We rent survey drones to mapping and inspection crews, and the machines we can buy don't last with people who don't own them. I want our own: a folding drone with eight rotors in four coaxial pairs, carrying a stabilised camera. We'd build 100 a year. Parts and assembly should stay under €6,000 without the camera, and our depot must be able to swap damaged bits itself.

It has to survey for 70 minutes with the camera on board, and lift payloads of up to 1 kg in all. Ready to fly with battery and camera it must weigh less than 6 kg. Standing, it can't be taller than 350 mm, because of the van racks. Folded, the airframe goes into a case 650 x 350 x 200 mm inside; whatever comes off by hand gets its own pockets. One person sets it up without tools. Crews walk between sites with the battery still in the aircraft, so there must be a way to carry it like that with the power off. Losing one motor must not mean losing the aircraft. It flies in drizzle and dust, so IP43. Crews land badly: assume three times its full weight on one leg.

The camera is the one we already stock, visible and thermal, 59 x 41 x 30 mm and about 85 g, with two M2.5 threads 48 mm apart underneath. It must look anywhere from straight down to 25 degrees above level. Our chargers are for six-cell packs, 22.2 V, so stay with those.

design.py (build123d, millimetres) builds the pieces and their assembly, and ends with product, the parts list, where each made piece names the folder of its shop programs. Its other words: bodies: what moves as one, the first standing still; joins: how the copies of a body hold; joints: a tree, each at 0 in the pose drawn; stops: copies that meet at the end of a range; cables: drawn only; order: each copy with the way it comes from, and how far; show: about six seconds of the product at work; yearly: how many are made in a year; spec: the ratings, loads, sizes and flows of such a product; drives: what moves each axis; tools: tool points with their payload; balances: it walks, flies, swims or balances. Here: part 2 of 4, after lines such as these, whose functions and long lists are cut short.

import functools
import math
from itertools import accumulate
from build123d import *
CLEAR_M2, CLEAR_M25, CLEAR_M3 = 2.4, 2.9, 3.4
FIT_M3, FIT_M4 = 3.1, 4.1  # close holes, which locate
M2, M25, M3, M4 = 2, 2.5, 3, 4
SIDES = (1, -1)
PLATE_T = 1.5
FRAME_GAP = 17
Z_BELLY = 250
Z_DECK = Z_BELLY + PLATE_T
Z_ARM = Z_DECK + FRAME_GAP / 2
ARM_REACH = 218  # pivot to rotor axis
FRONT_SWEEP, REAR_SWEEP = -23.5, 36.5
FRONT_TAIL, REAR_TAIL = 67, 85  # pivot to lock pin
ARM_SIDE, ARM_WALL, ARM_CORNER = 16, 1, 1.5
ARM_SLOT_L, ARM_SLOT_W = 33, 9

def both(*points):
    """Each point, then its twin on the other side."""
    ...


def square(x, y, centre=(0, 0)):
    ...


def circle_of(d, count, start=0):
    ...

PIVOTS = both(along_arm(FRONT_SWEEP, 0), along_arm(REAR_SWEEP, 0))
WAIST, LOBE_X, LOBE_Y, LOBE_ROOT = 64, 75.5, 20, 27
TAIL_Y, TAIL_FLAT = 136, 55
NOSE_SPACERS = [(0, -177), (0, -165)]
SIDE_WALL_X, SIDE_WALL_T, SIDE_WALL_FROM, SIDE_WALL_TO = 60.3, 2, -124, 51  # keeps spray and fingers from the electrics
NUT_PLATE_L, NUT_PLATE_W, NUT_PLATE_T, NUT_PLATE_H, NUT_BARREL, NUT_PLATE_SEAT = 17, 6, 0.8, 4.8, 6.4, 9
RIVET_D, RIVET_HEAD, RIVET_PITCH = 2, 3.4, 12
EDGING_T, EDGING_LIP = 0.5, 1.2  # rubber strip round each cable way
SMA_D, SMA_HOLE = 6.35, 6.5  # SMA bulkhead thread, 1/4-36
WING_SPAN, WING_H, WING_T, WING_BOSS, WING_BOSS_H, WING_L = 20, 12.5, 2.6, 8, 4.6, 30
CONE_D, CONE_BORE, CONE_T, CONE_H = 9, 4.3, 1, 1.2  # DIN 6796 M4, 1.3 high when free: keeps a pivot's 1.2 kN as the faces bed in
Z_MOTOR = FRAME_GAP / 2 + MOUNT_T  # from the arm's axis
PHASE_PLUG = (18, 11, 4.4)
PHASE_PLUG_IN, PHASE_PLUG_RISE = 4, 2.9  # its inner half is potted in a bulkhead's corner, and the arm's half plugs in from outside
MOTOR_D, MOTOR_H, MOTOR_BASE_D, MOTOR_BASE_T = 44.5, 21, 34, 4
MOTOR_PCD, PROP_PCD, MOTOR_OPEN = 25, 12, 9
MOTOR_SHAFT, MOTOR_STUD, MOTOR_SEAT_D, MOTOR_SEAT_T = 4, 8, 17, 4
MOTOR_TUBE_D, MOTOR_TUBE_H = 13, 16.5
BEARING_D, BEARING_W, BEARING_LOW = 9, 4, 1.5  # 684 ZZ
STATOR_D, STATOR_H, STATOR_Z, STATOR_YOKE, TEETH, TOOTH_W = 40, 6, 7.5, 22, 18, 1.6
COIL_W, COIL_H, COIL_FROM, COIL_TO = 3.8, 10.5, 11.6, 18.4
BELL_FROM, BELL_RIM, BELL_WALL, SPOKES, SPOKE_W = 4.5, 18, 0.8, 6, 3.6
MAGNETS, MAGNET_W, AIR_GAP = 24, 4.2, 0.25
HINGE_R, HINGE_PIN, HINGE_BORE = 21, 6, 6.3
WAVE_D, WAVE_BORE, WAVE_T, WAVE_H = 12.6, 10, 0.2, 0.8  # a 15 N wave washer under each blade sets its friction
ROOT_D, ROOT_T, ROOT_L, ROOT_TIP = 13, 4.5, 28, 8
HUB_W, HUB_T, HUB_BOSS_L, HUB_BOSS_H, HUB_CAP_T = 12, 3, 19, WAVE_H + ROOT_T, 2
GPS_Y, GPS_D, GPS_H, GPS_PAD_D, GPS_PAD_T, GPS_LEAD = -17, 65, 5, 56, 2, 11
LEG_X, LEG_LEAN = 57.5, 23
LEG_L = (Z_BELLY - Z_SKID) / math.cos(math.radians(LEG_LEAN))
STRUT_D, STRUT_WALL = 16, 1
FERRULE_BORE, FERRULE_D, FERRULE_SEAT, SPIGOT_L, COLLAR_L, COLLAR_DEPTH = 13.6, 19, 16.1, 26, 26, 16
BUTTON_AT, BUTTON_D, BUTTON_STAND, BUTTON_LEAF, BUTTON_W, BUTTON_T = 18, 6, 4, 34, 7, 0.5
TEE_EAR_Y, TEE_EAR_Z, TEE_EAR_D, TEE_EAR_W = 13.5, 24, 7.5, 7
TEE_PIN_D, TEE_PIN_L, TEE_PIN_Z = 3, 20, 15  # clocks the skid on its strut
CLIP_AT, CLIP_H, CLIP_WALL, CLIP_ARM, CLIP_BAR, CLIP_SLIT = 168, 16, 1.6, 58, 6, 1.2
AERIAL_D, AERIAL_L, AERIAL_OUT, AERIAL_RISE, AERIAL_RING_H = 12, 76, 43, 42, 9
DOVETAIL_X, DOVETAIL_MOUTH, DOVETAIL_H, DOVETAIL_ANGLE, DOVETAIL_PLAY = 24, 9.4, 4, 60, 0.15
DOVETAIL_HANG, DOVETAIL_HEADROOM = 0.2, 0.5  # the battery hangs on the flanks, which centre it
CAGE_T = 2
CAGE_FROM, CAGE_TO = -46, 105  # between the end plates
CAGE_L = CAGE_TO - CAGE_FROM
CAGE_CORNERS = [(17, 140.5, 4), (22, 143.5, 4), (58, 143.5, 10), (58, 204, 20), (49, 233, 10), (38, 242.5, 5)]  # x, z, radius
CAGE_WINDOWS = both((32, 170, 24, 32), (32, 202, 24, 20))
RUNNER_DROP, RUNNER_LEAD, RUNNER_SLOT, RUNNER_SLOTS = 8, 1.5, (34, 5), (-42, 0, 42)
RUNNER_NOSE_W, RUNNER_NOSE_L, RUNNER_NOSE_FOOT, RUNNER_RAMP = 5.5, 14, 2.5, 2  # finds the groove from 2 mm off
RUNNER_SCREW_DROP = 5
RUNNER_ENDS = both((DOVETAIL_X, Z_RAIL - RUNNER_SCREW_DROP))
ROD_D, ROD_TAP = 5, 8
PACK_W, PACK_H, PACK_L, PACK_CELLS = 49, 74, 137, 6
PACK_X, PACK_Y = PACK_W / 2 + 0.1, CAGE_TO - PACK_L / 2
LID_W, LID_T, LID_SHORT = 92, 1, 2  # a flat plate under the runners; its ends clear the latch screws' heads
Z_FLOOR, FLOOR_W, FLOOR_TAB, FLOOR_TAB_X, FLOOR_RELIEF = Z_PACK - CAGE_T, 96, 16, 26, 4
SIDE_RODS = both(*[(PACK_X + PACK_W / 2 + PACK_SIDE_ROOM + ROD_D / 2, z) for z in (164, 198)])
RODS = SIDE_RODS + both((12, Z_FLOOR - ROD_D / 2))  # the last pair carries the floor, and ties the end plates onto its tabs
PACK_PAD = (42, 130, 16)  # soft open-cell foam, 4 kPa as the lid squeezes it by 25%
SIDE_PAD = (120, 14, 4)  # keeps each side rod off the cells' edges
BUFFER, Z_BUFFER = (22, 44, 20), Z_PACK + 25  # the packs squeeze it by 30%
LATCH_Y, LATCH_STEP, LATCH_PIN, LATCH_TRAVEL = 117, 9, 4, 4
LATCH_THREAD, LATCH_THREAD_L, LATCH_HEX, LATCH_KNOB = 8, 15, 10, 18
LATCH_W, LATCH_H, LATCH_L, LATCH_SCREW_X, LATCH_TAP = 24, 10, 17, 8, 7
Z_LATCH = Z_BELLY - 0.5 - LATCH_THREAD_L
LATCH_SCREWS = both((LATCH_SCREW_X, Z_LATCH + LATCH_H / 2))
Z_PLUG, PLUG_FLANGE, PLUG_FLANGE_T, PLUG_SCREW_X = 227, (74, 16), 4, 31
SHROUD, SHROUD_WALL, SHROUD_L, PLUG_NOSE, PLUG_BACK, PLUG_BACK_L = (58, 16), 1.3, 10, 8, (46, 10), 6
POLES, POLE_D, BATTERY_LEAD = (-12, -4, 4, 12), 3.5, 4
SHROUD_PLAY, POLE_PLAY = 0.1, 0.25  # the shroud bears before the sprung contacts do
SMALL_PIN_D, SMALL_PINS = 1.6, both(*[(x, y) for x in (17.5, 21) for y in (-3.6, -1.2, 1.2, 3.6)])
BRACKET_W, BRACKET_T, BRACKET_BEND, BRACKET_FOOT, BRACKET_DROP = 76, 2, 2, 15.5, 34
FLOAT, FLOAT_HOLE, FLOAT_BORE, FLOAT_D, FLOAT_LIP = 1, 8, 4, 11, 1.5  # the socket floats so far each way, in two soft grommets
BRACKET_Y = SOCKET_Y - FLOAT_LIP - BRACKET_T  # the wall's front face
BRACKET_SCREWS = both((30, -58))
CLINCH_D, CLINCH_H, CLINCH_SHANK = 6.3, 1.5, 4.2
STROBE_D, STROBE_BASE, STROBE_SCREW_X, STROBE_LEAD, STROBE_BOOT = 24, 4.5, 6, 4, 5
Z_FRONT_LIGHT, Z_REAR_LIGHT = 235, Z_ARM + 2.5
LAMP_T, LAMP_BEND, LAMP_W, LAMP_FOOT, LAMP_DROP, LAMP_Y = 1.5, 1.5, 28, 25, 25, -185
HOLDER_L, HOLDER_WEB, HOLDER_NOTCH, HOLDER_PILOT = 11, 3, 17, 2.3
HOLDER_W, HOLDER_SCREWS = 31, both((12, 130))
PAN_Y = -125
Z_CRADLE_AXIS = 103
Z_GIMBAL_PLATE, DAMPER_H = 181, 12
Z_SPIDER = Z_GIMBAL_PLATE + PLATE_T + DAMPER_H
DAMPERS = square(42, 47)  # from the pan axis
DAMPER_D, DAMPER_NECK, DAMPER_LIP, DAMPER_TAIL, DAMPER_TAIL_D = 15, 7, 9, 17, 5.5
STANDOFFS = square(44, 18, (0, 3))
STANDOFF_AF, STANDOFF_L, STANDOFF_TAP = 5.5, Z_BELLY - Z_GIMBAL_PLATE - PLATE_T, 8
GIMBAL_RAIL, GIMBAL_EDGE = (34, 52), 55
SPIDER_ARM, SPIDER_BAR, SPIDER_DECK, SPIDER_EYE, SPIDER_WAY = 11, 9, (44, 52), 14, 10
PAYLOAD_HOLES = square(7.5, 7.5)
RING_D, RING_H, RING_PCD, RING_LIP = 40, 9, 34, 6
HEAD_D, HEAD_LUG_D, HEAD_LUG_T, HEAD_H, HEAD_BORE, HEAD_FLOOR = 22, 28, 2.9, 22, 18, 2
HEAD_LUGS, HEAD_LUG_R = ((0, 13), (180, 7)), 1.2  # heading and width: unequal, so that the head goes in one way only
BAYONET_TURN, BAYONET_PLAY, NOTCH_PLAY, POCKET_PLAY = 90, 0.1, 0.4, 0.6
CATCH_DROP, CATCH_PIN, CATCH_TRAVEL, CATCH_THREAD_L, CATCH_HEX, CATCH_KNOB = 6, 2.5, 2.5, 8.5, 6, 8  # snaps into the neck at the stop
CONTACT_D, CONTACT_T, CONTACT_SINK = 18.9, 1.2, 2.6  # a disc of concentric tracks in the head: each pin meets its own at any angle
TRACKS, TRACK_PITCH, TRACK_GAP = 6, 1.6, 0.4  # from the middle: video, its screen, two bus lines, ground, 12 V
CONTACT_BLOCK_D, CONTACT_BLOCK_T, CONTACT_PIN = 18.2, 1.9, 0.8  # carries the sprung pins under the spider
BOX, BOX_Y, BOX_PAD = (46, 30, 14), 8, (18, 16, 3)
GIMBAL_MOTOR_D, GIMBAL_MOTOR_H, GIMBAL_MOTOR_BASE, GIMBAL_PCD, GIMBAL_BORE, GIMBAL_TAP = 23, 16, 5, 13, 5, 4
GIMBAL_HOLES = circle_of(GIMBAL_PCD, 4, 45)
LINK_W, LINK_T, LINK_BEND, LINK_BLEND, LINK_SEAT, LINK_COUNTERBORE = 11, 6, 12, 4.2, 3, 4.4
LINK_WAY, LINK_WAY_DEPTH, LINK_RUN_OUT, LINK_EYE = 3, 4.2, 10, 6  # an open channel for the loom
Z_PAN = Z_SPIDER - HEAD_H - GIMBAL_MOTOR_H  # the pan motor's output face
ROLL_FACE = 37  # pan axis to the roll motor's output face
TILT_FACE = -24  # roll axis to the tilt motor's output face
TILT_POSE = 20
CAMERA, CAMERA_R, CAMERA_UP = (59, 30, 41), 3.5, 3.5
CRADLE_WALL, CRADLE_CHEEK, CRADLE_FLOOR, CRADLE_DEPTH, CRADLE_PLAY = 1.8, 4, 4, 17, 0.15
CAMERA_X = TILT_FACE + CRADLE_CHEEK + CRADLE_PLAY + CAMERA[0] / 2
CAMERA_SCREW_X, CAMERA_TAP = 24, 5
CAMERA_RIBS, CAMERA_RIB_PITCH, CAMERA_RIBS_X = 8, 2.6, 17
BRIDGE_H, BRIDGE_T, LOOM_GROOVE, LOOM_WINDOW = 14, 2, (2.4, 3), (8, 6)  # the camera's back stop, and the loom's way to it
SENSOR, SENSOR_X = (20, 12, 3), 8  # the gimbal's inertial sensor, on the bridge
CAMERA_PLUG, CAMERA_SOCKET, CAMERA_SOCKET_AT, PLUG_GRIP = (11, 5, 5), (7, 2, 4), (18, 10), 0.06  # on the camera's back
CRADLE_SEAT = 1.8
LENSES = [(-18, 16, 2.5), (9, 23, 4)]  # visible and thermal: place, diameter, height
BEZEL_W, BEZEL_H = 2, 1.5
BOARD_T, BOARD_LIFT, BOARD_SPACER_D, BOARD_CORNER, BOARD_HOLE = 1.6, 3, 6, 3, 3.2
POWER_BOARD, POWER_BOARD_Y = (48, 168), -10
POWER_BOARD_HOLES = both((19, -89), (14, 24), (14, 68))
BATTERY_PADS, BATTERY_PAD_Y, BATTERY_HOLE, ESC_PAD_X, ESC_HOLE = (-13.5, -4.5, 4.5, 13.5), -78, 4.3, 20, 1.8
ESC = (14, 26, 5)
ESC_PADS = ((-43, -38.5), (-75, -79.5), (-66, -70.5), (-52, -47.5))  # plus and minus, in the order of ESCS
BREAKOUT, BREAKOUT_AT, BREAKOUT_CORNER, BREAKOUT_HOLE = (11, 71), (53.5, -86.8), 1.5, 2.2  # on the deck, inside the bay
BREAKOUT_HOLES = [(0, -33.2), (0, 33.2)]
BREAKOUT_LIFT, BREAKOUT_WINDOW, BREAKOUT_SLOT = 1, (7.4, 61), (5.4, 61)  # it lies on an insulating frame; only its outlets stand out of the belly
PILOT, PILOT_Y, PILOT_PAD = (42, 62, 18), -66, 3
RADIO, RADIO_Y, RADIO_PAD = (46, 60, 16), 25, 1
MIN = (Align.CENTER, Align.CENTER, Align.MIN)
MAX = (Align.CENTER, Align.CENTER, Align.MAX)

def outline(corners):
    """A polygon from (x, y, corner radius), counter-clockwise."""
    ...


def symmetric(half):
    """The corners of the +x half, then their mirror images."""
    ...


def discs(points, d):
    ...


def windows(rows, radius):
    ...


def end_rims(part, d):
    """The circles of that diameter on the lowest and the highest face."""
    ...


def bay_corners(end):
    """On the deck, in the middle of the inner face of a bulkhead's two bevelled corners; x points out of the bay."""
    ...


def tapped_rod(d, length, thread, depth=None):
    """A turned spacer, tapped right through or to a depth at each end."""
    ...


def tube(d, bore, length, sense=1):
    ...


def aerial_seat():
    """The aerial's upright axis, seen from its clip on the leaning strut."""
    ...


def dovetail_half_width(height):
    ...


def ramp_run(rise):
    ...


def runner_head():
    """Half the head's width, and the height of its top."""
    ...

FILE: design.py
def make_runner():
    """A dovetail bar that joins the cage's end plates, with a tapered nose at -y; the origin is level with the rail's underside."""
    (head, top), neck, tip = runner_head(), dovetail_half_width(0) - DOVETAIL_PLAY, -CAGE_L / 2
    with BuildPart() as runner:
        with BuildSketch(Plane.XZ):
            add(outline(symmetric([(neck, -RUNNER_DROP, 0), (neck, -DOVETAIL_HANG, 0), (head, top - 0.5, 0), (head, top, 0)])))
        extrude(amount=CAGE_L / 2, both=True)
        with BuildSketch():
            Rectangle(2 * head, CAGE_L)
            chamfer(vertices(), RUNNER_LEAD)
            with Locations(*[(0, y) for y in RUNNER_SLOTS]):
                SlotOverall(*RUNNER_SLOT, rotation=90, mode=Mode.SUBTRACT)
        extrude(amount=RUNNER_DROP, both=True, mode=Mode.INTERSECT)
        with BuildSketch(Plane.XY.offset(-RUNNER_NOSE_FOOT)):
            add(outline([(RUNNER_NOSE_W / 2, tip, 0), (head, tip, 0), (head, tip + RUNNER_NOSE_L, 0)]))
            mirror(about=Plane.YZ)
        extrude(amount=RUNNER_DROP, mode=Mode.SUBTRACT)
        with BuildSketch(Plane.YZ):
            add(outline([(tip, top - RUNNER_RAMP, 0), (tip + ramp_run(RUNNER_RAMP), top, 0), (tip, top, 0)]))
        extrude(amount=head, both=True, mode=Mode.SUBTRACT)
        with Locations(*[Location((0, side * CAGE_L / 2, -RUNNER_SCREW_DROP), (-side * 90, 0, 0)) for side in SIDES]):
            Hole(M3 / 2, ROD_TAP)
    return runner.part


def cage_end_outline():
    """Both end plates, with the height over the floor as y."""
    with BuildSketch() as shape:
        add(outline(symmetric(CAGE_CORNERS)))
        add(windows(CAGE_WINDOWS, 4), mode=Mode.SUBTRACT)
        add(discs(RUNNER_ENDS, FIT_M3), mode=Mode.SUBTRACT)
        add(discs(RODS, CLEAR_M25), mode=Mode.SUBTRACT)
        with Locations(*both((FLOOR_TAB_X, Z_FLOOR + CAGE_T / 2))):
            SlotCenterToCenter(FLOOR_TAB + 0.2, CAGE_T + 0.3, mode=Mode.SUBTRACT)
    return shape.sketch


def make_cage_front():
    """The origin is the middle of the plug."""
    with BuildPart() as plate:
        with BuildSketch():
            with Locations((0, -Z_PLUG)):
                add(cage_end_outline())
            RectangleRounded(PLUG_BACK[0] + 0.6, PLUG_BACK[1] + 0.6, 2, mode=Mode.SUBTRACT)
            add(discs(both((PLUG_SCREW_X, 0)), CLEAR_M25), mode=Mode.SUBTRACT)
        extrude(amount=CAGE_T)
    return plate.part


def make_cage_rear():
    with BuildPart() as plate:
        with BuildSketch():
            with Locations((0, -Z_PLUG)):
                add(cage_end_outline())
                add(discs(LATCH_SCREWS, CLEAR_M3), mode=Mode.SUBTRACT)
        extrude(amount=CAGE_T)
    return plate.part


def make_cage_floor():
    with BuildPart() as floor:
        with BuildSketch():
            RectangleRounded(FLOOR_W, CAGE_L - 0.2, 3)
            with Locations(*[(x + side * (FLOOR_TAB + FLOOR_RELIEF) / 2, y) for x, y in square(FLOOR_TAB_X, CAGE_L / 2) for side in SIDES]):
                SlotCenterToCenter(1, FLOOR_RELIEF, rotation=90, mode=Mode.SUBTRACT)  # the cutter's way out of the tabs' roots
            with Locations(*both((FLOOR_TAB_X, 0))):
                Rectangle(FLOOR_TAB, CAGE_L + 2 * CAGE_T)
            add(windows([(x, y, 24, 46) for x, y in square(FLOOR_TAB_X, 30)], 8), mode=Mode.SUBTRACT)
        extrude(amount=CAGE_T)
    return floor.part


def make_cage_lid():
    with BuildPart() as lid:
        with BuildSketch():
            RectangleRounded(LID_W, CAGE_L - 2 * LID_SHORT, 3)
        extrude(amount=LID_T)
    return lid.part


def make_cage_rod():
    return tapped_rod(ROD_D, CAGE_L, M25, ROD_TAP)


def make_latch_block():
    """The origin is on the underside, on the pin's axis."""
    front = CAGE_TO + CAGE_T - LATCH_Y
    with BuildPart() as block:
        with BuildSketch():
            add(outline(symmetric([(LATCH_W / 2, front, 0), (LATCH_W / 2, front + LATCH_L, 8)])))
            Circle(LATCH_THREAD / 2, mode=Mode.SUBTRACT)
        extrude(amount=LATCH_H)
        with Locations(*[Location((x, front, LATCH_H / 2), (90, 0, 0)) for x, _ in LATCH_SCREWS]):
            Hole(M3 / 2, LATCH_TAP)
    return block.part


def angle_bracket(width, foot, drop, thickness, bend, corner):
    """Bent sheet: the foot lies under z = 0 and runs to +y, the wall hangs behind y = 0."""
    with BuildPart() as angle:
        with BuildSketch(Plane.YZ):
            add(outline([(0, -drop, 0), (thickness, -drop, 0), (thickness, -thickness, bend), (foot, -thickness, 0), (foot, 0, 0), (0, 0, bend + thickness)]))
        extrude(amount=width / 2, both=True)
        fillet(angle.faces().sort_by(Axis.Z)[0].edges().filter_by(Axis.Y) + angle.faces().sort_by(Axis.Y)[-1].edges().filter_by(Axis.Z), corner)
    return angle.part


def make_plug_bracket():
    middle = Z_PLUG - Z_BELLY
    with BuildPart() as bracket:
        add(angle_bracket(BRACKET_W, BRACKET_FOOT + BRACKET_T, BRACKET_DROP, BRACKET_T, BRACKET_BEND, 3))
        with Locations(*[(x, y - BRACKET_Y) for x, y in BRACKET_SCREWS]):
            Hole(CLINCH_SHANK / 2, BRACKET_T)
        with BuildSketch(Plane.XZ):
            with Locations((0, middle)):
                RectangleRounded(PLUG_BACK[0] + 2 * FLOAT, PLUG_BACK[1] + 2 * FLOAT, 2)
            add(discs(both((PLUG_SCREW_X, middle)), FLOAT_HOLE))
        extrude(amount=-BRACKET_T, mode=Mode.SUBTRACT)
    return bracket.part


def pad(width, length, thickness):
    """Soft sheet with adhesive faces."""
    with BuildPart() as foam:
        with BuildSketch():
            RectangleRounded(width, length, 3)
        extrude(amount=thickness)
    return foam.part


def make_pack_pad():
    return pad(*PACK_PAD)


def make_side_pad():
    return pad(*SIDE_PAD)


def make_pack_buffer():
    return pad(*BUFFER)


def make_pilot_pad():
    return pad(PILOT[0] - 2, PILOT[1] - 2, PILOT_PAD)


def make_radio_pad():
    """Filled silicone, which leads the radio's heat into the upper plate."""
    return pad(RADIO[0] - 2, RADIO[1] - 2, RADIO_PAD)


def make_box_pad():
    return pad(*BOX_PAD)


def make_gps_pad():
    return tube(GPS_PAD_D, GPS_LEAD + 2, GPS_PAD_T)


# Lights

def strobe_holes():
    with BuildSketch() as shape:
        Circle(STROBE_LEAD / 2)
        add(discs(both((STROBE_SCREW_X, 0)), CLEAR_M2))
    return shape.sketch


def make_lamp_bracket():
    with BuildPart() as bracket:
        add(angle_bracket(LAMP_W, LAMP_FOOT, LAMP_DROP, LAMP_T, LAMP_BEND, 8))
        with Locations(*[(x, y - LAMP_Y) for x, y in NOSE_SPACERS]):
            Hole(CLEAR_M3 / 2, LAMP_T)
        with BuildSketch(Plane.XZ):
            with Locations((0, Z_FRONT_LIGHT - Z_BELLY)):
                add(strobe_holes())
        extrude(amount=-LAMP_T, mode=Mode.SUBTRACT)
    return bracket.part


def make_lamp_holder():
    """Stands between the plates at the tail; the origin is under its outer face."""
    with BuildPart() as holder:
        with BuildSketch():
            add(windows([(0, -HOLDER_L / 2, HOLDER_W, HOLDER_L)], 2))
            add(windows([(0, -HOLDER_WEB - HOLDER_L / 2, HOLDER_NOTCH, HOLDER_L)], 0.5), mode=Mode.SUBTRACT)
            add(discs([(x, y - TAIL_Y - 0.2) for x, y in HOLDER_SCREWS], HOLDER_PILOT), mode=Mode.SUBTRACT)
        extrude(amount=FRAME_GAP - 0.3)
        with BuildSketch(Plane.XZ):
            with Locations((0, Z_REAR_LIGHT - Z_DECK)):
                add(strobe_holes())
        extrude(amount=HOLDER_WEB, mode=Mode.SUBTRACT)
    return holder.part


# Gimbal mount: origins on the pan axis

def make_gimbal_standoff():
    with BuildPart() as standoff:
        with BuildSketch():
            RegularPolygon(STANDOFF_AF / 2, 6, major_radius=False)
        extrude(amount=STANDOFF_L)
        with Locations(Plane.XY.offset(STANDOFF_L), Plane.XY.rotated((180, 0, 0))):
            Hole(M2 / 2, STANDOFF_TAP)
    return standoff.part


def make_gimbal_plate():
    """A horseshoe, open to the front, that carries the dampers."""
    inner, outer = GIMBAL_RAIL
    with BuildPart() as plate:
        with BuildSketch():
            half = [(inner, GIMBAL_EDGE - 9, 5), (inner, -GIMBAL_EDGE, 7), (outer - 2, -GIMBAL_EDGE, 7),
                    (outer + 2, 0, 100), (outer - 2, GIMBAL_EDGE, 7)]
            add(outline(symmetric(half)))
            add(discs(DAMPERS, DAMPER_NECK), mode=Mode.SUBTRACT)
            add(discs(STANDOFFS, CLEAR_M2), mode=Mode.SUBTRACT)
        extrude(amount=PLATE_T)
    return plate.part


def make_spider():
    """Rests on the dampers and carries the gimbal or another payload."""
    eye_x, eye_y = DAMPERS[2]
    with BuildPart() as spider:
        with BuildSketch():
            for side in SIDES:
                Rectangle(2 * math.hypot(eye_x, eye_y), SPIDER_ARM, rotation=side * math.degrees(math.atan2(eye_y, eye_x)))
            with Locations((0, -eye_y - (SPIDER_EYE - SPIDER_BAR) / 2)):
                Rectangle(2 * eye_x, SPIDER_BAR)
            with Locations((0, -eye_y / 2)):
                Rectangle(SPIDER_DECK[0] - 8, eye_y)
            Rectangle(*SPIDER_DECK)
            add(discs(DAMPERS, SPIDER_EYE))
            offset(amount=2)
            offset(amount=-2)  # rounds the inside corners
            Circle(SPIDER_WAY / 2, mode=Mode.SUBTRACT)
            add(discs(DAMPERS, DAMPER_NECK), mode=Mode.SUBTRACT)
            add(discs(PAYLOAD_HOLES + circle_of(RING_PCD, 4, 45), CLEAR_M25), mode=Mode.SUBTRACT)
        extrude(amount=PLATE_T)
    return spider.part


def head_lugs(play=0, turn=0):
    """The head's neck with its two lugs, grown by play."""
    with BuildSketch() as shape:
        for heading, width in HEAD_LUGS:
            Rectangle(HEAD_LUG_D, width + 2 * play, rotation=heading + turn, align=(Align.MIN, Align.CENTER))
        Circle(HEAD_LUG_D / 2 + play, mode=Mode.INTERSECT)
        Circle(HEAD_D / 2 + min(play, BAYONET_PLAY))
        fillet([v for v in vertices() if math.hypot(v.X, v.Y) > HEAD_LUG_D / 2 - 0.01], HEAD_LUG_R + min(play, BAYONET_PLAY))
        if not play:
            fillet([v for v in vertices() if abs(math.hypot(v.X, v.Y) - HEAD_D / 2) < 0.01], HEAD_LUG_R)
    return shape.sketch


def lug_pockets():
    """The room that the lugs sweep from their notches to their stops."""
    with BuildSketch() as shape:
        for heading, width in HEAD_LUGS:
            with Locations(Rot(0, 0, heading)):
                with Locations((-width / 2 - POCKET_PLAY, -width / 2 - BAYONET_PLAY)):
                    Rectangle(RING_D, RING_D, align=(Align.MIN, Align.MIN))
        Circle(HEAD_LUG_D / 2 + POCKET_PLAY, mode=Mode.INTERSECT)
        Circle(HEAD_D / 2 + BAYONET_PLAY)
        fillet([v for v in vertices() if math.hypot(v.X, v.Y) > HEAD_LUG_D / 2], HEAD_LUG_R + BAYONET_PLAY)
    return shape.sketch


def make_gimbal_ring():
    """The head's lugs go up through two notches and turn a quarter over the lip, to the ends of their pockets."""
    with BuildPart() as ring:
        with BuildSketch():
            Circle(RING_D / 2)
            Circle(HEAD_D / 2 + BAYONET_PLAY, mode=Mode.SUBTRACT)
            add(discs(circle_of(RING_PCD, 4, 45), M25), mode=Mode.SUBTRACT)
        extrude(amount=-RING_H)
        chamfer(end_rims(ring, HEAD_D + 2 * BAYONET_PLAY)[0], 0.5)
        extrude(lug_pockets(), amount=RING_H - RING_LIP, dir=(0, 0, -1), mode=Mode.SUBTRACT)
        extrude(head_lugs(NOTCH_PLAY, BAYONET_TURN), amount=RING_H, dir=(0, 0, -1), mode=Mode.SUBTRACT)
        with Locations(Location((RING_D / 2, 0, -CATCH_DROP), (0, 90, 0))):
            Hole(M4 / 2, RING_D / 2 - 5)
    return ring.part


def make_gimbal_head():
    """The origin is on the pan motor's base. The cup holds the loom's slack turns, and the contact disc closes it."""
    top = HEAD_H - BAYONET_PLAY
    with BuildPart() as head:
        Cylinder(HEAD_D / 2, top, align=MIN)
        with BuildSketch(Plane.XY.offset(top)):
            add(head_lugs())
        extrude(amount=-HEAD_LUG_T)
        with Locations((0, 0, top)):
            CounterBoreHole(HEAD_BORE / 2, CONTACT_D / 2 + 0.05, top - HEAD_H + CONTACT_SINK + CONTACT_T, top - HEAD_FLOOR)
        with Locations(Location((HEAD_D / 2, 0, HEAD_H - CATCH_DROP), (0, 90, 0))):
            Hole(CATCH_PIN / 2 + 0.1, HEAD_D / 4)
        Hole(GIMBAL_BORE / 2)
        with Locations(*GIMBAL_HOLES):
            Hole(CLEAR_M2 / 2)
    return head.part


# Gimbal: origins where the three axes cross

def link_pad(length):
    """A round pad, blended into that length of the arm, which runs along x."""
    with BuildSketch() as shape:
        Circle(GIMBAL_MOTOR_D / 2)
        Rectangle(length, LINK_W, align=(Align.MIN, Align.CENTER))
        fillet([v for v in vertices() if 0 < v.X < GIMBAL_MOTOR_D / 2], LINK_BLEND)
    return shape.sketch


def gimbal_link(corners, faces):
    """An arm along the corners, with a screwed pad on each of two motor faces and the loom's channel in its back.

    The planes' normals point away from the motors, and their x axes along the arm.
    """
    with BuildPart() as link:
        with BuildLine() as spine:
            FilletPolyline(*corners, radius=LINK_BEND)
        start = Plane(corners[0], x_dir=-faces[0].z_dir, z_dir=faces[0].x_dir)
        with BuildSketch(start):
            Rectangle(LINK_T, LINK_W)
        sweep(path=spine.line)
        for face in faces:
            with BuildSketch(face):
                add(link_pad(GIMBAL_MOTOR_D / 2 + 2))
            extrude(amount=LINK_T)
        with BuildSketch(start):
            with Locations((LINK_T / 2 - LINK_WAY_DEPTH, 0)):
                Rectangle(LINK_T, LINK_WAY, align=(Align.MIN, Align.CENTER))
        sweep(path=spine.line, mode=Mode.SUBTRACT)
        for face, height in zip(faces, (LINK_WAY_DEPTH - LINK_RUN_OUT, LINK_T - LINK_WAY_DEPTH + LINK_RUN_OUT)):
            with Locations(face.offset(height)):
                Cylinder(LINK_RUN_OUT, LINK_WAY, rotation=(90, 0, 0), mode=Mode.SUBTRACT)
            with Locations(face.offset(LINK_T)):
                Hole(LINK_EYE / 2, LINK_T)
                with Locations(*GIMBAL_HOLES):
                    CounterBoreHole(CLEAR_M2 / 2, LINK_COUNTERBORE / 2, LINK_T - LINK_SEAT, LINK_T)
    return link.part


def pan_faces():
    return [Plane((0, 0, Z_PAN - Z_CRADLE_AXIS), (0, 1, 0), (0, 0, -1)), Plane((0, ROLL_FACE + GIMBAL_MOTOR_H, 0), (0, 0, 1), (0, 1, 0))]


def roll_faces():
    return [Plane((0, ROLL_FACE, 0), (-1, 0, 0), (0, -1, 0)), Plane((TILT_FACE - GIMBAL_MOTOR_H, 0, 0), (0, 1, 0), (-1, 0, 0))]


def pan_spine():
    high, back = Z_PAN - Z_CRADLE_AXIS - LINK_T / 2, ROLL_FACE + GIMBAL_MOTOR_H + LINK_T / 2
    return [(0, 0, high), (0, back - 30, high), (0, back, high - 30), (0, back, 0)]


def roll_spine():
    back, left = ROLL_FACE - LINK_T / 2, TILT_FACE - GIMBAL_MOTOR_H - LINK_T / 2
    return [(0, back, 0), (left + 14, back, 0), (left, back - 14, 0), (left, 0, 0)]


def make_pan_arm():
    return gimbal_link(pan_spine(), pan_faces())


def make_roll_arm():
    return gimbal_link(roll_spine(), roll_faces())


def make_cradle():
    """A frame round the camera, which looks along -y: it stops on the bridge behind it, and is screwed down on the floor."""
    width, height = CAMERA[0] + 2 * CRADLE_PLAY, CAMERA[2] + 2 * CRADLE_PLAY
    right, floor, back = CAMERA_X + width / 2 + CRADLE_WALL, CAMERA_UP - CAMERA[2] / 2, CAMERA[1] / 2
    low, top, cheek = floor - CRADLE_FLOOR, floor + height + CRADLE_WALL, TILT_FACE + CRADLE_CHEEK
    with BuildPart() as cradle:
        with BuildSketch(Plane.XZ):
            add(outline([(TILT_FACE, low, 2), (right, low, 2), (right, top, 4), (TILT_FACE, top, 4)]))
        extrude(amount=CRADLE_DEPTH / 2, both=True)
        with BuildSketch():
            add(outline([(TILT_FACE, 0, 0), (right, 0, 0), (right, back + BRIDGE_T, 2), (TILT_FACE, back + BRIDGE_T, 1)]))
        extrude(amount=BRIDGE_H / 2, both=True)
        with BuildSketch(Plane.XZ):
            with Locations((CAMERA_X, floor + height / 2)):
                RectangleRounded(width, height, CAMERA_R)
        extrude(amount=back, both=True, mode=Mode.SUBTRACT)
        with Locations((cheek - LOOM_GROOVE[0], 0, 0)):
            Box(LOOM_GROOVE[0], back, LOOM_GROOVE[1], align=(Align.MIN, Align.MIN, Align.CENTER), mode=Mode.SUBTRACT)
            with Locations((0, back, 0)):
                Box(LOOM_WINDOW[0], BRIDGE_T, LOOM_WINDOW[1], align=(Align.MIN, Align.MIN, Align.CENTER), mode=Mode.SUBTRACT)
        with Locations(Plane.YZ.offset(cheek)):
            Hole(GIMBAL_BORE / 2, CRADLE_CHEEK)
            with Locations(*GIMBAL_HOLES):
                CounterBoreHole(CLEAR_M2 / 2, LINK_COUNTERBORE / 2, CRADLE_CHEEK - CRADLE_SEAT, CRADLE_CHEEK)
        with Locations(Plane.YZ.offset(right)):
            with Locations(*GIMBAL_HOLES):
                Hole(LINK_COUNTERBORE / 2, CRADLE_WALL)  # for the driver
        with Locations(*[(CAMERA_X + side * CAMERA_SCREW_X, 0, floor) for side in SIDES]):
            Hole(CLEAR_M25 / 2, CRADLE_FLOOR)
    return cradle.part


# Boards

def make_power_board():
    with BuildPart() as board:
        with BuildSketch():
            RectangleRounded(*POWER_BOARD, BOARD_CORNER)
            add(discs([(x, y - POWER_BOARD_Y) for x, y in POWER_BOARD_HOLES], BOARD_HOLE), mode=Mode.SUBTRACT)
            add(discs([(x, BATTERY_PAD_Y - POWER_BOARD_Y) for x in BATTERY_PADS], BATTERY_HOLE), mode=Mode.SUBTRACT)
            add(discs(both(*[(ESC_PAD_X, y - POWER_BOARD_Y) for pads in ESC_PADS for y in pads]), ESC_HOLE), mode=Mode.SUBTRACT)
        extrude(amount=BOARD_T)
    return board.part


def make_breakout_board():
    with BuildPart() as board:
        with BuildSketch():
            RectangleRounded(*BREAKOUT, BREAKOUT_CORNER)
            add(discs(BREAKOUT_HOLES, BREAKOUT_HOLE), mode=Mode.SUBTRACT)
        extrude(amount=BOARD_T)
    return board.part

def make_breakout_spacer():
    """Lies flat on the deck under the board's whole rim, and so shuts the slot."""
    with BuildPart() as frame:
        with BuildSketch():
            RectangleRounded(*BREAKOUT, BREAKOUT_CORNER)
            RectangleRounded(*BREAKOUT_WINDOW, 1.1, mode=Mode.SUBTRACT)
            add(discs(BREAKOUT_HOLES, BREAKOUT_HOLE), mode=Mode.SUBTRACT)
        extrude(amount=BREAKOUT_LIFT)
    return frame.part


# Bought units

def make_motor_base():
    with BuildPart() as base:
        with BuildSketch():
            Circle(MOTOR_BASE_D / 2)
            add(discs(circle_of(MOTOR_BASE_D, 2), 12), mode=Mode.SUBTRACT)  # the leads leave by the notch toward the arm
            add(discs(circle_of(MOTOR_PCD, 4, 45), M3), mode=Mode.SUBTRACT)
        extrude(amount=MOTOR_BASE_T)
        Cylinder(MOTOR_TUBE_D / 2, MOTOR_TUBE_H, align=MIN)
        Hole(BEARING_D / 2 - 0.7)
        Cylinder(BEARING_D / 2, BEARING_LOW + BEARING_W, align=MIN, mode=Mode.SUBTRACT)
        with Locations((0, 0, MOTOR_TUBE_H)):
            Hole(BEARING_D / 2, BEARING_W)
    return base.part


def make_motor_bearing():
    with BuildPart() as bearing:
        add(tube(BEARING_D, MOTOR_SHAFT + 0.04, BEARING_W))
        chamfer(end_rims(bearing, BEARING_D), 0.2)
    return bearing.part


def make_motor_stator():
    with BuildPart() as stator:
        with BuildSketch(Plane.XY.offset(STATOR_Z)):
            Circle(STATOR_YOKE / 2)
            with PolarLocations(STATOR_D * 0.37, TEETH):
                Rectangle(STATOR_D / 4, TOOTH_W)
            with PolarLocations(STATOR_D / 2 - 0.7, TEETH):
                Rectangle(1, 5.2)  # pole shoes
            Circle(MOTOR_TUBE_D / 2, mode=Mode.SUBTRACT)
        extrude(amount=STATOR_H)
    return stator.part


def make_motor_winding():
    middle = STATOR_Z + STATOR_H / 2
    with BuildPart() as coil:
        with BuildSketch(Plane.YZ.offset(COIL_FROM)):
            with Locations((0, middle)):
                RectangleRounded(COIL_W, COIL_H, 1.5)
                Rectangle(TOOTH_W, STATOR_H, mode=Mode.SUBTRACT)
        extrude(amount=COIL_TO - COIL_FROM)
    with BuildPart() as winding:
        with PolarLocations(0, TEETH):
            add(coil.part)
        with Locations((0, 0, middle - COIL_H / 2 + 0.6)):
            add(tube(2 * COIL_FROM + 2, 2 * COIL_FROM - 1, 1))  # the links between the coils
    return winding.part


def make_motor_bell():
    """Spoked cap, flux ring, magnets and shaft with its retaining collar."""
    rim, seat = MOTOR_D / 2, MOTOR_SEAT_D / 2
    with BuildPart() as bell:
        with BuildSketch(Plane.XZ):
            Polygon((0, MOTOR_H - MOTOR_SEAT_T), (seat, MOTOR_H - MOTOR_SEAT_T), (seat + 2, MOTOR_H - 2.5), (rim - 2, BELL_RIM - 1.3),
                    (rim - BELL_WALL, BELL_RIM - 1.3),
                    (rim - BELL_WALL, BELL_FROM), (rim, BELL_FROM), (rim, BELL_RIM - 0.6), (rim - 1, BELL_RIM + 0.3), (seat + 0.5, MOTOR_H - 0.6),
                    (seat, MOTOR_H), (0, MOTOR_H), align=None)
        revolve(axis=Axis.Z)
        with BuildSketch(Plane.XY.offset(BELL_FROM)):
            Circle(rim - 2.2)
            Circle(seat + 1, mode=Mode.SUBTRACT)
            with PolarLocations(rim / 2, SPOKES):
                Rectangle(rim, SPOKE_W, mode=Mode.SUBTRACT)
            fillet(vertices(), 1.5)
        extrude(amount=MOTOR_H, mode=Mode.SUBTRACT)
        with BuildSketch(Plane.XY.offset(STATOR_Z - 0.5)):
            with PolarLocations(STATOR_D / 2 + AIR_GAP + 0.75, MAGNETS):
                Rectangle(1.5, MAGNET_W)
        extrude(amount=STATOR_H + 1)
        with Locations((0, 0, 0.4)):
            Cylinder(MOTOR_SHAFT / 2, MOTOR_H + MOTOR_STUD - 0.4, align=MIN)
            Cylinder(MOTOR_SHAFT / 2 + 1, BEARING_LOW - 0.5, align=MIN)
        chamfer(bell.edges().group_by(Axis.Z)[-1], 0.4)
        with Locations(*[(x, y, MOTOR_H) for x, y in circle_of(PROP_PCD, 4)]):
            Hole(M3 / 2, MOTOR_SEAT_T)
    return bell.part


def make_gimbal_motor_base():
    """Encoder housing with the stator on its bearing tube."""
    with BuildPart() as base:
        Cylinder(GIMBAL_MOTOR_D / 2, GIMBAL_MOTOR_BASE, align=MIN)
        chamfer(end_rims(base, GIMBAL_MOTOR_D), 0.3)
        Cylinder(5.5, GIMBAL_MOTOR_H - GIMBAL_TAP - 0.8, align=MIN)
        with Locations((0, 0, GIMBAL_MOTOR_BASE + 1)):
            with PolarLocations(7, 12):
                Box(4.6, 2.2, 4.5, align=MIN)
        Hole(GIMBAL_BORE / 2 + 1.02)
        with Locations(*GIMBAL_HOLES):
            Cylinder(M2 / 2, GIMBAL_TAP, align=MIN, mode=Mode.SUBTRACT)
    return base.part


def make_gimbal_motor_bell():
    with BuildPart() as bell:
        with Locations((0, 0, GIMBAL_MOTOR_BASE + 0.3)):
            Cylinder(GIMBAL_MOTOR_D / 2, GIMBAL_MOTOR_H - GIMBAL_MOTOR_BASE - 0.3, align=MIN)
        chamfer(end_rims(bell, GIMBAL_MOTOR_D), 0.3)
        Cylinder(GIMBAL_MOTOR_D / 2 - 1.8, GIMBAL_MOTOR_H - GIMBAL_TAP - 0.6, align=MIN, mode=Mode.SUBTRACT)
        with Locations((0, 0, 0.5)):
            Cylinder(GIMBAL_BORE / 2 + 1, GIMBAL_MOTOR_H - 0.5, align=MIN)  # hollow shaft
        Hole(GIMBAL_BORE / 2)
        with Locations(*[(x, y, GIMBAL_MOTOR_H) for x, y in GIMBAL_HOLES]):
            Hole(M2 / 2, GIMBAL_TAP)
    return bell.part


def make_camera():
    """The origin is its middle; it looks along -y."""
    front = Plane.XZ.offset(CAMERA[1] / 2)
    with BuildPart() as camera:
        with BuildSketch(Plane.XZ):
            RectangleRounded(CAMERA[0], CAMERA[2], CAMERA_R)
        extrude(amount=CAMERA[1] / 2, both=True)
        chamfer(camera.faces().filter_by(Axis.Y).edges(), 0.8)
        with BuildSketch(front):
            with Locations((LENSES[1][0], 0)):
                RectangleRounded(35, 35, 4)  # the thermal core's raised face
        extrude(amount=0.8)
        for x, d, height in LENSES:
            with BuildSketch(front):
                with Locations((x, 0)):
                    Circle(d / 2)
            extrude(amount=height, taper=8)
            with BuildSketch(front):
                with Locations((x, 0)):
                    Circle(d / 2 + BEZEL_W)
            extrude(amount=BEZEL_H, taper=8)
            with Locations(front.offset(height)):
                with Locations((x, 0)):
                    CounterSinkHole(5.5, d / 2 - 1.8, 2.4, 110)
        with Locations((CAMERA_RIBS_X, CAMERA[1] / 2, CAMERA[2] / 2)):
            with GridLocations(CAMERA_RIB_PITCH, 0, CAMERA_RIBS, 1):
                Box(CAMERA_RIB_PITCH / 2, 12, 3, mode=Mode.SUBTRACT)  # cooling ribs
        with Locations(*both((CAMERA_SCREW_X, 0, -CAMERA[2] / 2))):
            Cylinder(M25 / 2, CAMERA_TAP, align=MIN, mode=Mode.SUBTRACT)
        with BuildSketch(Plane.XZ.offset(-CAMERA[1] / 2)):
            with Locations(CAMERA_SOCKET_AT):
                Rectangle(*CAMERA_SOCKET[:2])
        extrude(amount=CAMERA_SOCKET[2], mode=Mode.SUBTRACT)
    return camera.part


def make_camera_plug():
    """A right-angle plug; the origin is on the camera's back."""
    with BuildPart() as plug:
        add(case(CAMERA_PLUG, 1.5))
        Box(CAMERA_SOCKET[0] + PLUG_GRIP, CAMERA_SOCKET[1] + PLUG_GRIP, CAMERA_SOCKET[2], align=MAX)  # the shell is sprung against its socket
    return plug.part


def make_contact_block():
    """The origin is on the spider's underside, against which the sprung pins push it; they are drawn pressed in, one on each track."""
    with BuildPart() as block:
        Cylinder(CONTACT_BLOCK_D / 2, CONTACT_BLOCK_T, align=MAX)
        chamfer(end_rims(block, CONTACT_BLOCK_D)[0], 0.4)
        Cylinder(SPIDER_WAY / 2 - 0.05, PLATE_T + 1.8, align=MIN)
        with Locations(*[circle_of(2 * k * TRACK_PITCH, 3)[k % 3] for k in range(TRACKS)]):
            Cylinder(CONTACT_PIN / 2, CONTACT_SINK, align=MAX)
    return block.part


def make_contact_disc():
    with BuildPart() as disc:
        Cylinder(CONTACT_D / 2, CONTACT_T, align=MAX)
        chamfer(end_rims(disc, CONTACT_D), 0.2)
        with BuildSketch():
            for k in reversed(range(TRACKS)):
                Circle((k + 0.5) * TRACK_PITCH + TRACK_GAP / 2)
                Circle((k + 0.5) * TRACK_PITCH - TRACK_GAP / 2, mode=Mode.SUBTRACT)
        extrude(amount=-0.1, mode=Mode.SUBTRACT)  # bare laminate between the tracks
    return disc.part


def make_catch_body():
    with BuildPart() as body:
        Cylinder(M4 / 2, CATCH_THREAD_L, align=MAX)
        with BuildSketch():
            RegularPolygon(CATCH_HEX / 2, 6, major_radius=False)
        extrude(amount=3)
        Hole(CATCH_PIN / 2 + 0.03)
    return body.part


def make_catch_pin():
    tip, knob = -CATCH_THREAD_L - CATCH_TRAVEL, CATCH_KNOB / 2
    with BuildPart() as pin:
        with BuildSketch(Plane.XZ):
            add(outline([(0, tip, 0), (CATCH_PIN / 2, tip, 0.4), (CATCH_PIN / 2, 3.2, 0), (0.6 * knob, 3.2, 0), (0.6 * knob, 11, 2), (knob, 13, 0.5),
                         (knob, 16, 1.5), (0, 16, 0)]))
        revolve(axis=Axis.Z)
    return pin.part


def make_camera_lens():
    with BuildPart() as lens:
        with BuildSketch(Plane.XZ):
            with BuildLine():
                Polyline((0, 2), (0, 0), (5.5, 0), (5.5, 0.6))
                TangentArc((0, 2), (5.5, 0.6), tangent=(1, 0))
            make_face()
        revolve(axis=Axis.Z)
    return lens.part


def case(size, radius):
    with BuildPart() as unit:
        with BuildSketch():
            RectangleRounded(size[0], size[1], radius)
        extrude(amount=size[2])
        chamfer(unit.faces().sort_by(Axis.Z)[-1].edges(), radius / 3)
    return unit.part


def make_gimbal_controller():
    with BuildPart() as unit:
        add(case(BOX, 1.5))
        with BuildSketch(Plane.XZ.offset(BOX[1] / 2)):
            with Locations((0, 4.5)):
                with GridLocations(3.6, 0, 11, 1):
                    Rectangle(1.5, 3.5)  # vents
        extrude(amount=-2, mode=Mode.SUBTRACT)
        with Locations(*both((BOX[0] / 2, 0, 8))):
            Box(3, 18, 4, mode=Mode.SUBTRACT)  # keyed sockets
        with Locations((12, BOX[1] / 2, 7)):
            Box(16, 3, 4, mode=Mode.SUBTRACT)
    return unit.part


def make_flight_controller():
    with BuildPart() as unit:
        add(case((PILOT[0], PILOT[1], PILOT[2] - 5), 3))
        add(case((PILOT[0] - 8, PILOT[0] - 8, PILOT[2]), 4))  # the damped inertial sensors
        with Locations(*[(side * PILOT[0] / 2, y, 7) for side in SIDES for y in (-22, -12, 22)]):
            Box(3, 8, 4, mode=Mode.SUBTRACT)  # keyed sockets
    return unit.part


def make_radio():
    with BuildPart() as unit:
        add(case(RADIO, 3))
        with Locations((0, 0, RADIO[2])):
            with GridLocations(4, 0, 9, 1):
                Box(2, RADIO[1], 3, align=MAX, mode=Mode.SUBTRACT)  # cooling ribs
    return unit.part


def make_speed_controller():
    """Board, transistors and capacitor in a shrink sleeve, on its adhesive pad."""
    with BuildPart() as unit:
        with BuildSketch(Plane.XZ):
            with Locations((0, ESC[2] / 2)):
                RectangleRounded(ESC[0], ESC[2], 1.5)
        extrude(amount=ESC[1] / 2, both=True)
        with Locations((0, 0, ESC[2])):
            with GridLocations(4, 5, 3, 2):
                Box(3.2, 4, 0.6, align=MIN)
    return unit.part


def make_gps():
    with BuildPart() as disc:
        with BuildSketch(Plane.XZ):
            with BuildLine():
                Polyline((0, GPS_H), (0, 0), (GPS_D / 2 - 1, 0), (GPS_D / 2, 1), (GPS_D / 2, GPS_H - 3))
                Spline((GPS_D / 2, GPS_H - 3), (GPS_D / 2 - 8, GPS_H - 0.9), (0, GPS_H), tangents=((-1, 0.8), (-1, 0)))
            make_face()
        revolve(axis=Axis.Z)
        with BuildSketch():
            add(outline([(-4, 2 - GPS_D / 2, 0), (0, -5 - GPS_D / 2, 1.5), (4, 2 - GPS_D / 2, 0)]))  # points to the nose
        extrude(amount=2.5)
    return disc.part


def make_strobe_base():
    with BuildPart() as base:
        Cylinder(STROBE_D / 2, STROBE_BASE, align=MIN)
        Cylinder(3, STROBE_BASE + 3, align=MIN)  # the LED
        Cylinder(STROBE_LEAD / 2 - 0.1, STROBE_BOOT, align=MAX)  # guards the lead through its bracket
        with Locations(*both((STROBE_SCREW_X, 0))):
            Cylinder(M2 / 2, STROBE_BASE - 0.4, align=MIN, mode=Mode.SUBTRACT)
    return base.part


def make_strobe_dome():
    with BuildPart() as dome:
        with Locations((0, 0, STROBE_BASE)):
            Sphere(STROBE_D / 2, arc_size1=0, align=MIN)
            Sphere(STROBE_D / 2 - 1, mode=Mode.SUBTRACT)
    return dome.part


def make_aerial():
    top = AERIAL_RISE
    with BuildPart() as aerial:
        with BuildSketch(Plane.XZ):
            add(outline([(0, top - AERIAL_L, 0), (AERIAL_D / 2, top - AERIAL_L, 1.5), (AERIAL_D / 2, top - 7, 6), (2, top, 0), (0, top, 0)]))
        revolve(axis=Axis.Z)
    return aerial.part


def edging(opening, panel):
    """Rubber channel round an opening in a panel that stands on z = 0."""
    with BuildPart() as strip:
        with BuildSketch(Plane.XY.offset(-EDGING_T)):
            add(opening)
            offset(amount=EDGING_LIP)
        extrude(amount=panel + 2 * EDGING_T)
        with BuildSketch():
            Rectangle(2 * WAIST, 2 * WAIST)
            add(opening, mode=Mode.SUBTRACT)
        extrude(amount=panel, mode=Mode.SUBTRACT)
        with BuildSketch():
            add(opening)
            offset(amount=-EDGING_T)
        extrude(amount=2 * panel + 1, both=True, mode=Mode.SUBTRACT)
    return strip.part


def hatch_edging(hatch, radius):
    return edging(windows([(0, 0, *hatch[2:])], radius), PLATE_T)


def make_slot_edging():
    with BuildSketch() as slot:
        SlotOverall(ARM_SLOT_L, ARM_SLOT_W)
    return edging(slot.sketch, ARM_WALL)


def grommet(hole, bore, d, lip, panel):
    with BuildPart() as ring:
        with Locations((0, 0, -lip / 2), (0, 0, panel + lip / 2)):
            Cylinder(d / 2, lip)
        fillet(ring.edges().filter_by(GeomType.CIRCLE), 0.4 * lip)
        Cylinder(hole / 2, panel, align=MIN)
        Hole(bore / 2)
    return ring.part


def make_wave_washer():
    """Three waves, at the working height."""
    wave, turns = (WAVE_H - WAVE_T) / 2, [math.radians(10 * k) for k in range(36)]
    rims = [Edge.make_spline([(d / 2 * math.cos(a), d / 2 * math.sin(a), wave + wave * math.cos(3 * a)) for a in turns], periodic=True)
            for d in (WAVE_BORE, WAVE_D)]
    with BuildPart() as washer:
        extrude(Face.make_surface_from_curves(*rims), amount=WAVE_T, dir=(0, 0, 1))
    return washer.part


def make_spring_pin():
    with BuildPart() as pin:
        Cylinder(TEE_PIN_D / 2, TEE_PIN_L)
        chamfer(end_rims(pin, TEE_PIN_D), 0.3)
        Hole(0.3 * TEE_PIN_D)
        Box(TEE_PIN_D, 0.3, TEE_PIN_L, align=(Align.MIN, Align.CENTER, Align.CENTER), mode=Mode.SUBTRACT)
    return pin.part


def make_phase_plug():
    """Both halves, mated; the bevelled edge keys them."""
    with BuildPart() as plug:
        Box(*PHASE_PLUG)
        chamfer(plug.edges().filter_by(Axis.X).group_by(Axis.Y)[-1], 1.2)
    return plug.part


def make_sma_socket():
    """A bulkhead socket whose flange lies on z = 0 and whose thread points down."""
    with BuildPart() as socket:
        with BuildSketch():
            RegularPolygon(4, 6, major_radius=False)
        extrude(amount=2)
        Cylinder(2, 6, align=MIN)
        Cylinder(SMA_D / 2, 11, align=MAX)
    return socket.part


def hex_nut(thread, across_flats, height):
    with BuildPart() as nut:
        with BuildSketch():
            RegularPolygon(across_flats / 2, 6, major_radius=False)
            Circle(thread / 2, mode=Mode.SUBTRACT)
        extrude(amount=height)
    return nut.part


def lock_nut(thread, across_flats, height):
    with BuildPart() as nut:
        add(hex_nut(thread, across_flats, 0.6 * height))
        add(tube(across_flats - 0.4, thread, height))
    return nut.part


def make_sma_plug():
    with BuildPart() as plug:
        add(hex_nut(SMA_D, 8, 6))
        Cylinder(3.5, 2, align=MAX)
        Cylinder(2, 8, align=MAX)
    return plug.part


def connector_half():
    """Flange and terminal block; the origin is on the flange's seat and the mating side is +z."""
    with BuildPart() as half:
        with BuildSketch():
            RectangleRounded(*PLUG_FLANGE, 4)
            add(discs(both((PLUG_SCREW_X, 0)), M25), mode=Mode.SUBTRACT)
        extrude(amount=PLUG_FLANGE_T)
        with BuildSketch():
            RectangleRounded(*PLUG_BACK, 2)
        extrude(amount=-PLUG_BACK_L)
        with Locations(*[(x, y, z) for x, y in SMALL_PINS for z in (PLUG_FLANGE_T, -PLUG_BACK_L)]):
            Cylinder(SMALL_PIN_D / 2, 4, mode=Mode.SUBTRACT)
    return half.part


def make_power_socket():
    with BuildPart() as socket:
        add(connector_half())
        with BuildSketch(Plane.XY.offset(PLUG_FLANGE_T)):
            RectangleRounded(*SHROUD, 6)
            offset(amount=-SHROUD_WALL, mode=Mode.SUBTRACT)
        extrude(amount=SHROUD_L)
        chamfer(socket.faces().sort_by(Axis.Z)[-1].inner_wires()[0].edges(), 0.7)
        with Locations(*[(x, 0, PLUG_FLANGE_T) for x in POLES]):
            Cylinder(POLE_D / 2, SHROUD_L - 1, align=MIN)
    return socket.part


def make_power_plug():
    with BuildPart() as plug:
        add(connector_half())
        with BuildSketch(Plane.XY.offset(PLUG_FLANGE_T)):
            RectangleRounded(*SHROUD, 6)
            offset(amount=-SHROUD_WALL - SHROUD_PLAY)
            add(discs([(x, 0) for x in POLES], POLE_D + 2 * POLE_PLAY), mode=Mode.SUBTRACT)
        extrude(amount=PLUG_NOSE)
        chamfer(plug.faces().sort_by(Axis.Z)[-1].edges(), 1)
    return plug.part


def make_pack():
    """Six pairs of pouch cells, stacked and wrapped."""
    with BuildPart() as pack:
        with BuildSketch(Plane.XZ):
            with Locations((0, PACK_H / 2)):
                Rectangle(PACK_W - 2, PACK_H)
                with GridLocations(0, PACK_H / PACK_CELLS, 1, PACK_CELLS):
                    RectangleRounded(PACK_W, PACK_H / PACK_CELLS, 1)
        extrude(amount=PACK_L / 2, both=True)
    return pack.part


def make_plunger_body():
    with BuildPart() as body:
        Cylinder(LATCH_THREAD / 2, LATCH_THREAD_L, align=MAX)
        chamfer(body.edges().group_by(Axis.Z)[0], 0.6)
        with BuildSketch():
            RegularPolygon(LATCH_HEX / 2, 6, major_radius=False)
        extrude(amount=5)
        Hole(LATCH_PIN / 2 + 0.03)
    return body.part


def make_plunger_pin():
    knob = LATCH_KNOB / 2
    with BuildPart() as pin:
        with BuildSketch(Plane.XZ):
            tip = -LATCH_THREAD_L - LATCH_TRAVEL
            add(outline([(0, tip, 0), (LATCH_PIN / 2, tip, 0.4), (LATCH_PIN / 2, 5.3, 0), (0.62 * knob, 5.3, 0), (0.62 * knob, 11, 5), (knob + 0.6, 16.5, 2.5),
                         (0.55 * knob, 22.3, 5), (0, 22.3, 0)]))
        revolve(axis=Axis.Z)
    return pin.part


def make_damper():
    """A hollow silicone ball with a neck for each plate and a tail to pull it through; the origin is on the lower plate."""
    neck, lip, top = DAMPER_NECK / 2, DAMPER_LIP / 2, DAMPER_H + PLATE_T
    with BuildPart() as damper:
        with BuildSketch(Plane.XZ):
            with BuildLine():
                ThreePointArc((lip + 0.5, 0), (DAMPER_D / 2, DAMPER_H / 2), (lip + 0.5, DAMPER_H))
                Polyline((lip + 0.5, DAMPER_H), (neck, DAMPER_H), (neck, top), (lip, top), (neck, top + 1.5), (2, top + 1.5), (2, 0), (0, 0),
                         (0, -PLATE_T - DAMPER_TAIL),
                         (DAMPER_TAIL_D / 2, -PLATE_T - DAMPER_TAIL), (DAMPER_TAIL_D / 2, -PLATE_T - 3), (lip, -PLATE_T), (neck, -PLATE_T), (neck, 0),
                         (lip + 0.5, 0))
            make_face()
            with Locations((0, DAMPER_H / 2)):
                Ellipse(DAMPER_D / 2 - 2, DAMPER_H / 2 - 1.5, mode=Mode.SUBTRACT)
        revolve(axis=Axis.Z)
    return damper.part


def make_snap_button():
    """In a tube along x; the button points to +z."""
    seat = math.sqrt(FERRULE_BORE ** 2 - BUTTON_W ** 2) / 2 - 0.05
    leaf, flat = seat - BUTTON_T / 2, BUTTON_D / 2 + 2
    back = flat + BUTTON_T / 2 - BUTTON_LEAF
    with BuildPart() as clip:
        with BuildSketch(Plane.XZ):
            with BuildLine():
                FilletPolyline((flat, leaf), (-flat, leaf), (back, 2.4), (back, -2.4), (-flat, -leaf), (flat, -leaf), radius=1.8)
            trace(line_width=BUTTON_T)
        extrude(amount=BUTTON_W / 2, both=True)
        with Locations((0, 0, seat)):
            Cylinder(BUTTON_D / 2, STRUT_D / 2 + BUTTON_STAND - seat, align=MIN)
        fillet(clip.faces().sort_by(Axis.Z)[-1].edges(), 0.4 * BUTTON_D)
    return clip.part


def make_wing_screw():
    with BuildPart() as screw:
        with BuildSketch(Plane.XZ):
            add(outline(symmetric([(WING_BOSS / 2 - 1, 1.5, 0), (WING_SPAN / 2, WING_BOSS_H + 1, 2), (WING_SPAN / 2, WING_H, 2)])))
        extrude(amount=WING_T / 2, both=True)
        Cone(WING_BOSS / 2, WING_BOSS / 2 - 0.5, WING_BOSS_H, align=MIN)
        Cylinder(M4 / 2, WING_L, align=MAX)
        chamfer(screw.edges().group_by(Axis.Z)[0], 0.4)
    return screw.part


def make_cone_washer():
    """At its working height."""
    with BuildPart() as washer:
        with BuildSketch(Plane.XZ):
            Polygon((CONE_D / 2, 0), (CONE_D / 2, CONE_T), (CONE_BORE / 2, CONE_H), (CONE_BORE / 2, CONE_H - CONE_T), align=None)
        revolve(axis=Axis.Z)
    return washer.part


def make_nut_plate():
    with BuildPart() as nut:
        with BuildSketch():
            SlotOverall(NUT_PLATE_L, NUT_PLATE_W, rotation=90)
            Circle(NUT_PLATE_SEAT / 2)
            add(discs(circle_of(RIVET_PITCH, 2, 90), RIVET_D + 0.1), mode=Mode.SUBTRACT)
        extrude(amount=-NUT_PLATE_T)
        Cylinder(NUT_BARREL / 2, NUT_PLATE_H, align=MAX)
        Hole(M4 / 2)
    return nut.part


def make_rivet():
    """As set: flush in the lower plate, upset under the nut plate."""
    grip = PLATE_T + NUT_PLATE_T
    with BuildPart() as rivet:
        Cone(RIVET_D / 2, RIVET_HEAD / 2, (RIVET_HEAD - RIVET_D) / 2, align=MAX)
        Cylinder(RIVET_D / 2, grip, align=MAX)
        with Locations((0, 0, -grip)):
            Cylinder(0.75 * RIVET_D, RIVET_D / 2, align=MAX)
    return rivet.part


def make_clinch_nut():
    with BuildPart() as nut:
        Cylinder(CLINCH_D / 2, CLINCH_H, align=MIN)
        Cylinder(CLINCH_SHANK / 2, 0.9, align=MAX)
        Hole(M3 / 2)
    return nut.part


CAP_HEADS = {M2: (3.8, 2, 1.5), M25: (4.5, 2.5, 2), M3: (5.5, 3, 2.5)}  # ISO 4762: diameter, height, key
BUTTON_HEADS = {M25: (4.7, 1.4, 1.5), M3: (5.7, 1.65, 2)}  # ISO 7380


@functools.cache
def socket_screw(thread, length, heads):
    d, height, key = (CAP_HEADS if heads == "cap" else BUTTON_HEADS)[thread]
    with BuildPart() as screw:
        if heads == "cap":
            Cylinder(d / 2, height, align=MIN)
        else:
            with BuildSketch(Plane.XZ):
                with BuildLine():
                    Polyline((0.2 * d + 0.1, height), (0, height), (0, 0), (d / 2, 0), (d / 2, 0.25))
                    SagittaArc((d / 2, 0.25), (0.2 * d + 0.1, height), -0.2)
                make_face()
            revolve(axis=Axis.Z)
        Cylinder(thread / 2, length, align=MAX)
        with BuildSketch(Plane.XY.offset(height)):
            RegularPolygon(key / 2, 6, major_radius=False)
        extrude(amount=-0.55 * height, mode=Mode.SUBTRACT)
    return screw.part


def make_tapping_screw():
    with BuildPart() as screw:
        Cylinder(2.8, 2.4, align=MIN)
        fillet(screw.edges().group_by(Axis.Z)[-1], 1)
        Cylinder(1.45, 9.5, align=MAX)
    return screw.part


# Where the pieces stand

UP, DOWN, FORE, AFT, RIGHT, LEFT = (0, 0, 1), (0, 0, -1), (0, -1, 0), (0, 1, 0), (1, 0, 0), (-1, 0, 0)
FLIP = Rot(180, 0, 0)


def facing(point, way):
    """A place whose z axis points that way."""
    return Plane(point, x_dir=AFT if way[0] else RIGHT, z_dir=way).location


def level(points, z, way=UP):
    return [facing((x, y, z), way) for x, y in points]


def upright(points, y, way):
    return [facing((x, y, z), way) for x, z in points]


def on_each(places, points, z=0, turn=Location()):
    return [place * Pos(x, y, z) * turn for place in places for x, y in points]


def copies(piece, places):
    return [place * piece for place in places]


ARM_NAMES = ("front left", "front right", "rear left", "rear right")  # as the aircraft flies: +x is its left
HEADINGS = (FRONT_SWEEP, 180 - FRONT_SWEEP, REAR_SWEEP, 180 - REAR_SWEEP)
TAILS = (FRONT_TAIL, FRONT_TAIL, REAR_TAIL, REAR_TAIL)
ARMS = [Location((x, y, Z_ARM), (0, 0, heading)) for (x, y), heading in zip(PIVOTS, HEADINGS)]
FOLD_WAYS = (1, -1, -1, 1)  # 1: counter-clockwise from above; the phase wires enter on that side
TIPS = on_each(ARMS, [(ARM_REACH, 0)])
MOTORS = [tip * turn * Pos(0, 0, Z_MOTOR) for tip in TIPS for turn in (Location(), FLIP)]  # upper, lower, upper, ...
ROTOR_POSE = [heading + across for heading in HEADINGS for across in (0, 90)]
ROTORS = [Location(motor.position, (0, 0, ROTOR_POSE[m])) * (FLIP if m % 2 else Location()) for m, motor in enumerate(MOTORS)]
HUBS = on_each(ROTORS, [(0, 0)], MOTOR_H)
SPINS = [1 if (motor.position.X * motor.position.Y > 0) != m % 2 else -1 for m, motor in enumerate(MOTORS)]  # 1: counter-clockwise from above
BLADES = [Location((hub * Pos(0, 0, HUB_T + WAVE_H + ROOT_T / 2)).position, (0, 0, ROTOR_POSE[m] + half)) * Pos(HINGE_R, 0, 0)
          for m, hub in enumerate(HUBS) for half in (0, 180)]
Z_HUB_CAP = HUB_T + HUB_BOSS_H + HUB_CAP_T
PHASE_PLUGS = [corner * Pos(PHASE_PLUG[0] / 2 - PHASE_PLUG_IN, 0, Z_ARM + deck * PHASE_PLUG_RISE)
               for end in (SIDE_WALL_FROM, SIDE_WALL_TO) for corner in bay_corners(end) for deck in SIDES]  # in the order of MOTORS
SIDE_PADS = [facing((math.copysign(PACK_X + PACK_W / 2, x), PACK_Y, z), RIGHT if x > 0 else LEFT) for x, z in SIDE_RODS]
FLOATS = both((PLUG_SCREW_X, Z_PLUG))

SOCKETS = [Location((side * LEG_X, 0, Z_BELLY), (0, 0, 90 - 90 * side)) for side in SIDES]
LEGS = [socket * Rot(0, -LEG_LEAN, 0) for socket in SOCKETS]
BUTTON_LEGS = [leg * Rot(0, 0, 90 - 90 * side) for leg, side in zip(LEGS, SIDES)]  # both buttons face aft
TEES = on_each(LEGS, [(0, 0)], -LEG_L)
CLIPS = on_each(LEGS, [(0, 0)], -CLIP_AT)
AERIALS = [clip * aerial_seat() for clip in CLIPS]
TEE_EARS = [(side * TEE_EAR_Y, TEE_EAR_Z) for side in SIDES]

GIMBAL = Pos(0, PAN_Y, Z_CRADLE_AXIS)
CRADLE = GIMBAL * Rot(-TILT_POSE, 0, 0)
CAMERA_AT = CRADLE * Pos(CAMERA_X, 0, CAMERA_UP)
GIMBAL_BASES = [GIMBAL * facing(point, way) for point, way in (
    ((0, 0, Z_PAN + GIMBAL_MOTOR_H - Z_CRADLE_AXIS), DOWN), ((0, ROLL_FACE + GIMBAL_MOTOR_H, 0), FORE), ((TILT_FACE - GIMBAL_MOTOR_H, 0, 0), RIGHT))]
GIMBAL_BELLS = GIMBAL_BASES[:2] + [GIMBAL_BASES[2] * Rot(0, 0, -TILT_POSE)]
CAMERA_PLUG_AT = CAMERA_AT * facing((CAMERA_SOCKET_AT[0], CAMERA[1] / 2, CAMERA_SOCKET_AT[1]), AFT)
SENSOR_AT = CRADLE * facing((SENSOR_X, CAMERA[1] / 2 + BRIDGE_T, 0), AFT)
MOUNT = Pos(0, PAN_Y, 0)
CATCH = facing((RING_D / 2, PAN_Y, Z_SPIDER - CATCH_DROP), RIGHT)
STROBES = [facing((0, LAMP_Y, Z_FRONT_LIGHT), FORE), facing((0, TAIL_Y + 0.2, Z_REAR_LIGHT), AFT)]
LATCH = facing((0, LATCH_Y, Z_LATCH), DOWN)
Z_BOARD = Z_DECK + BOARD_LIFT + BOARD_T  # the power board's upper face
Z_BREAKOUT = Z_DECK + BREAKOUT_LIFT  # its underside, which carries the outlets
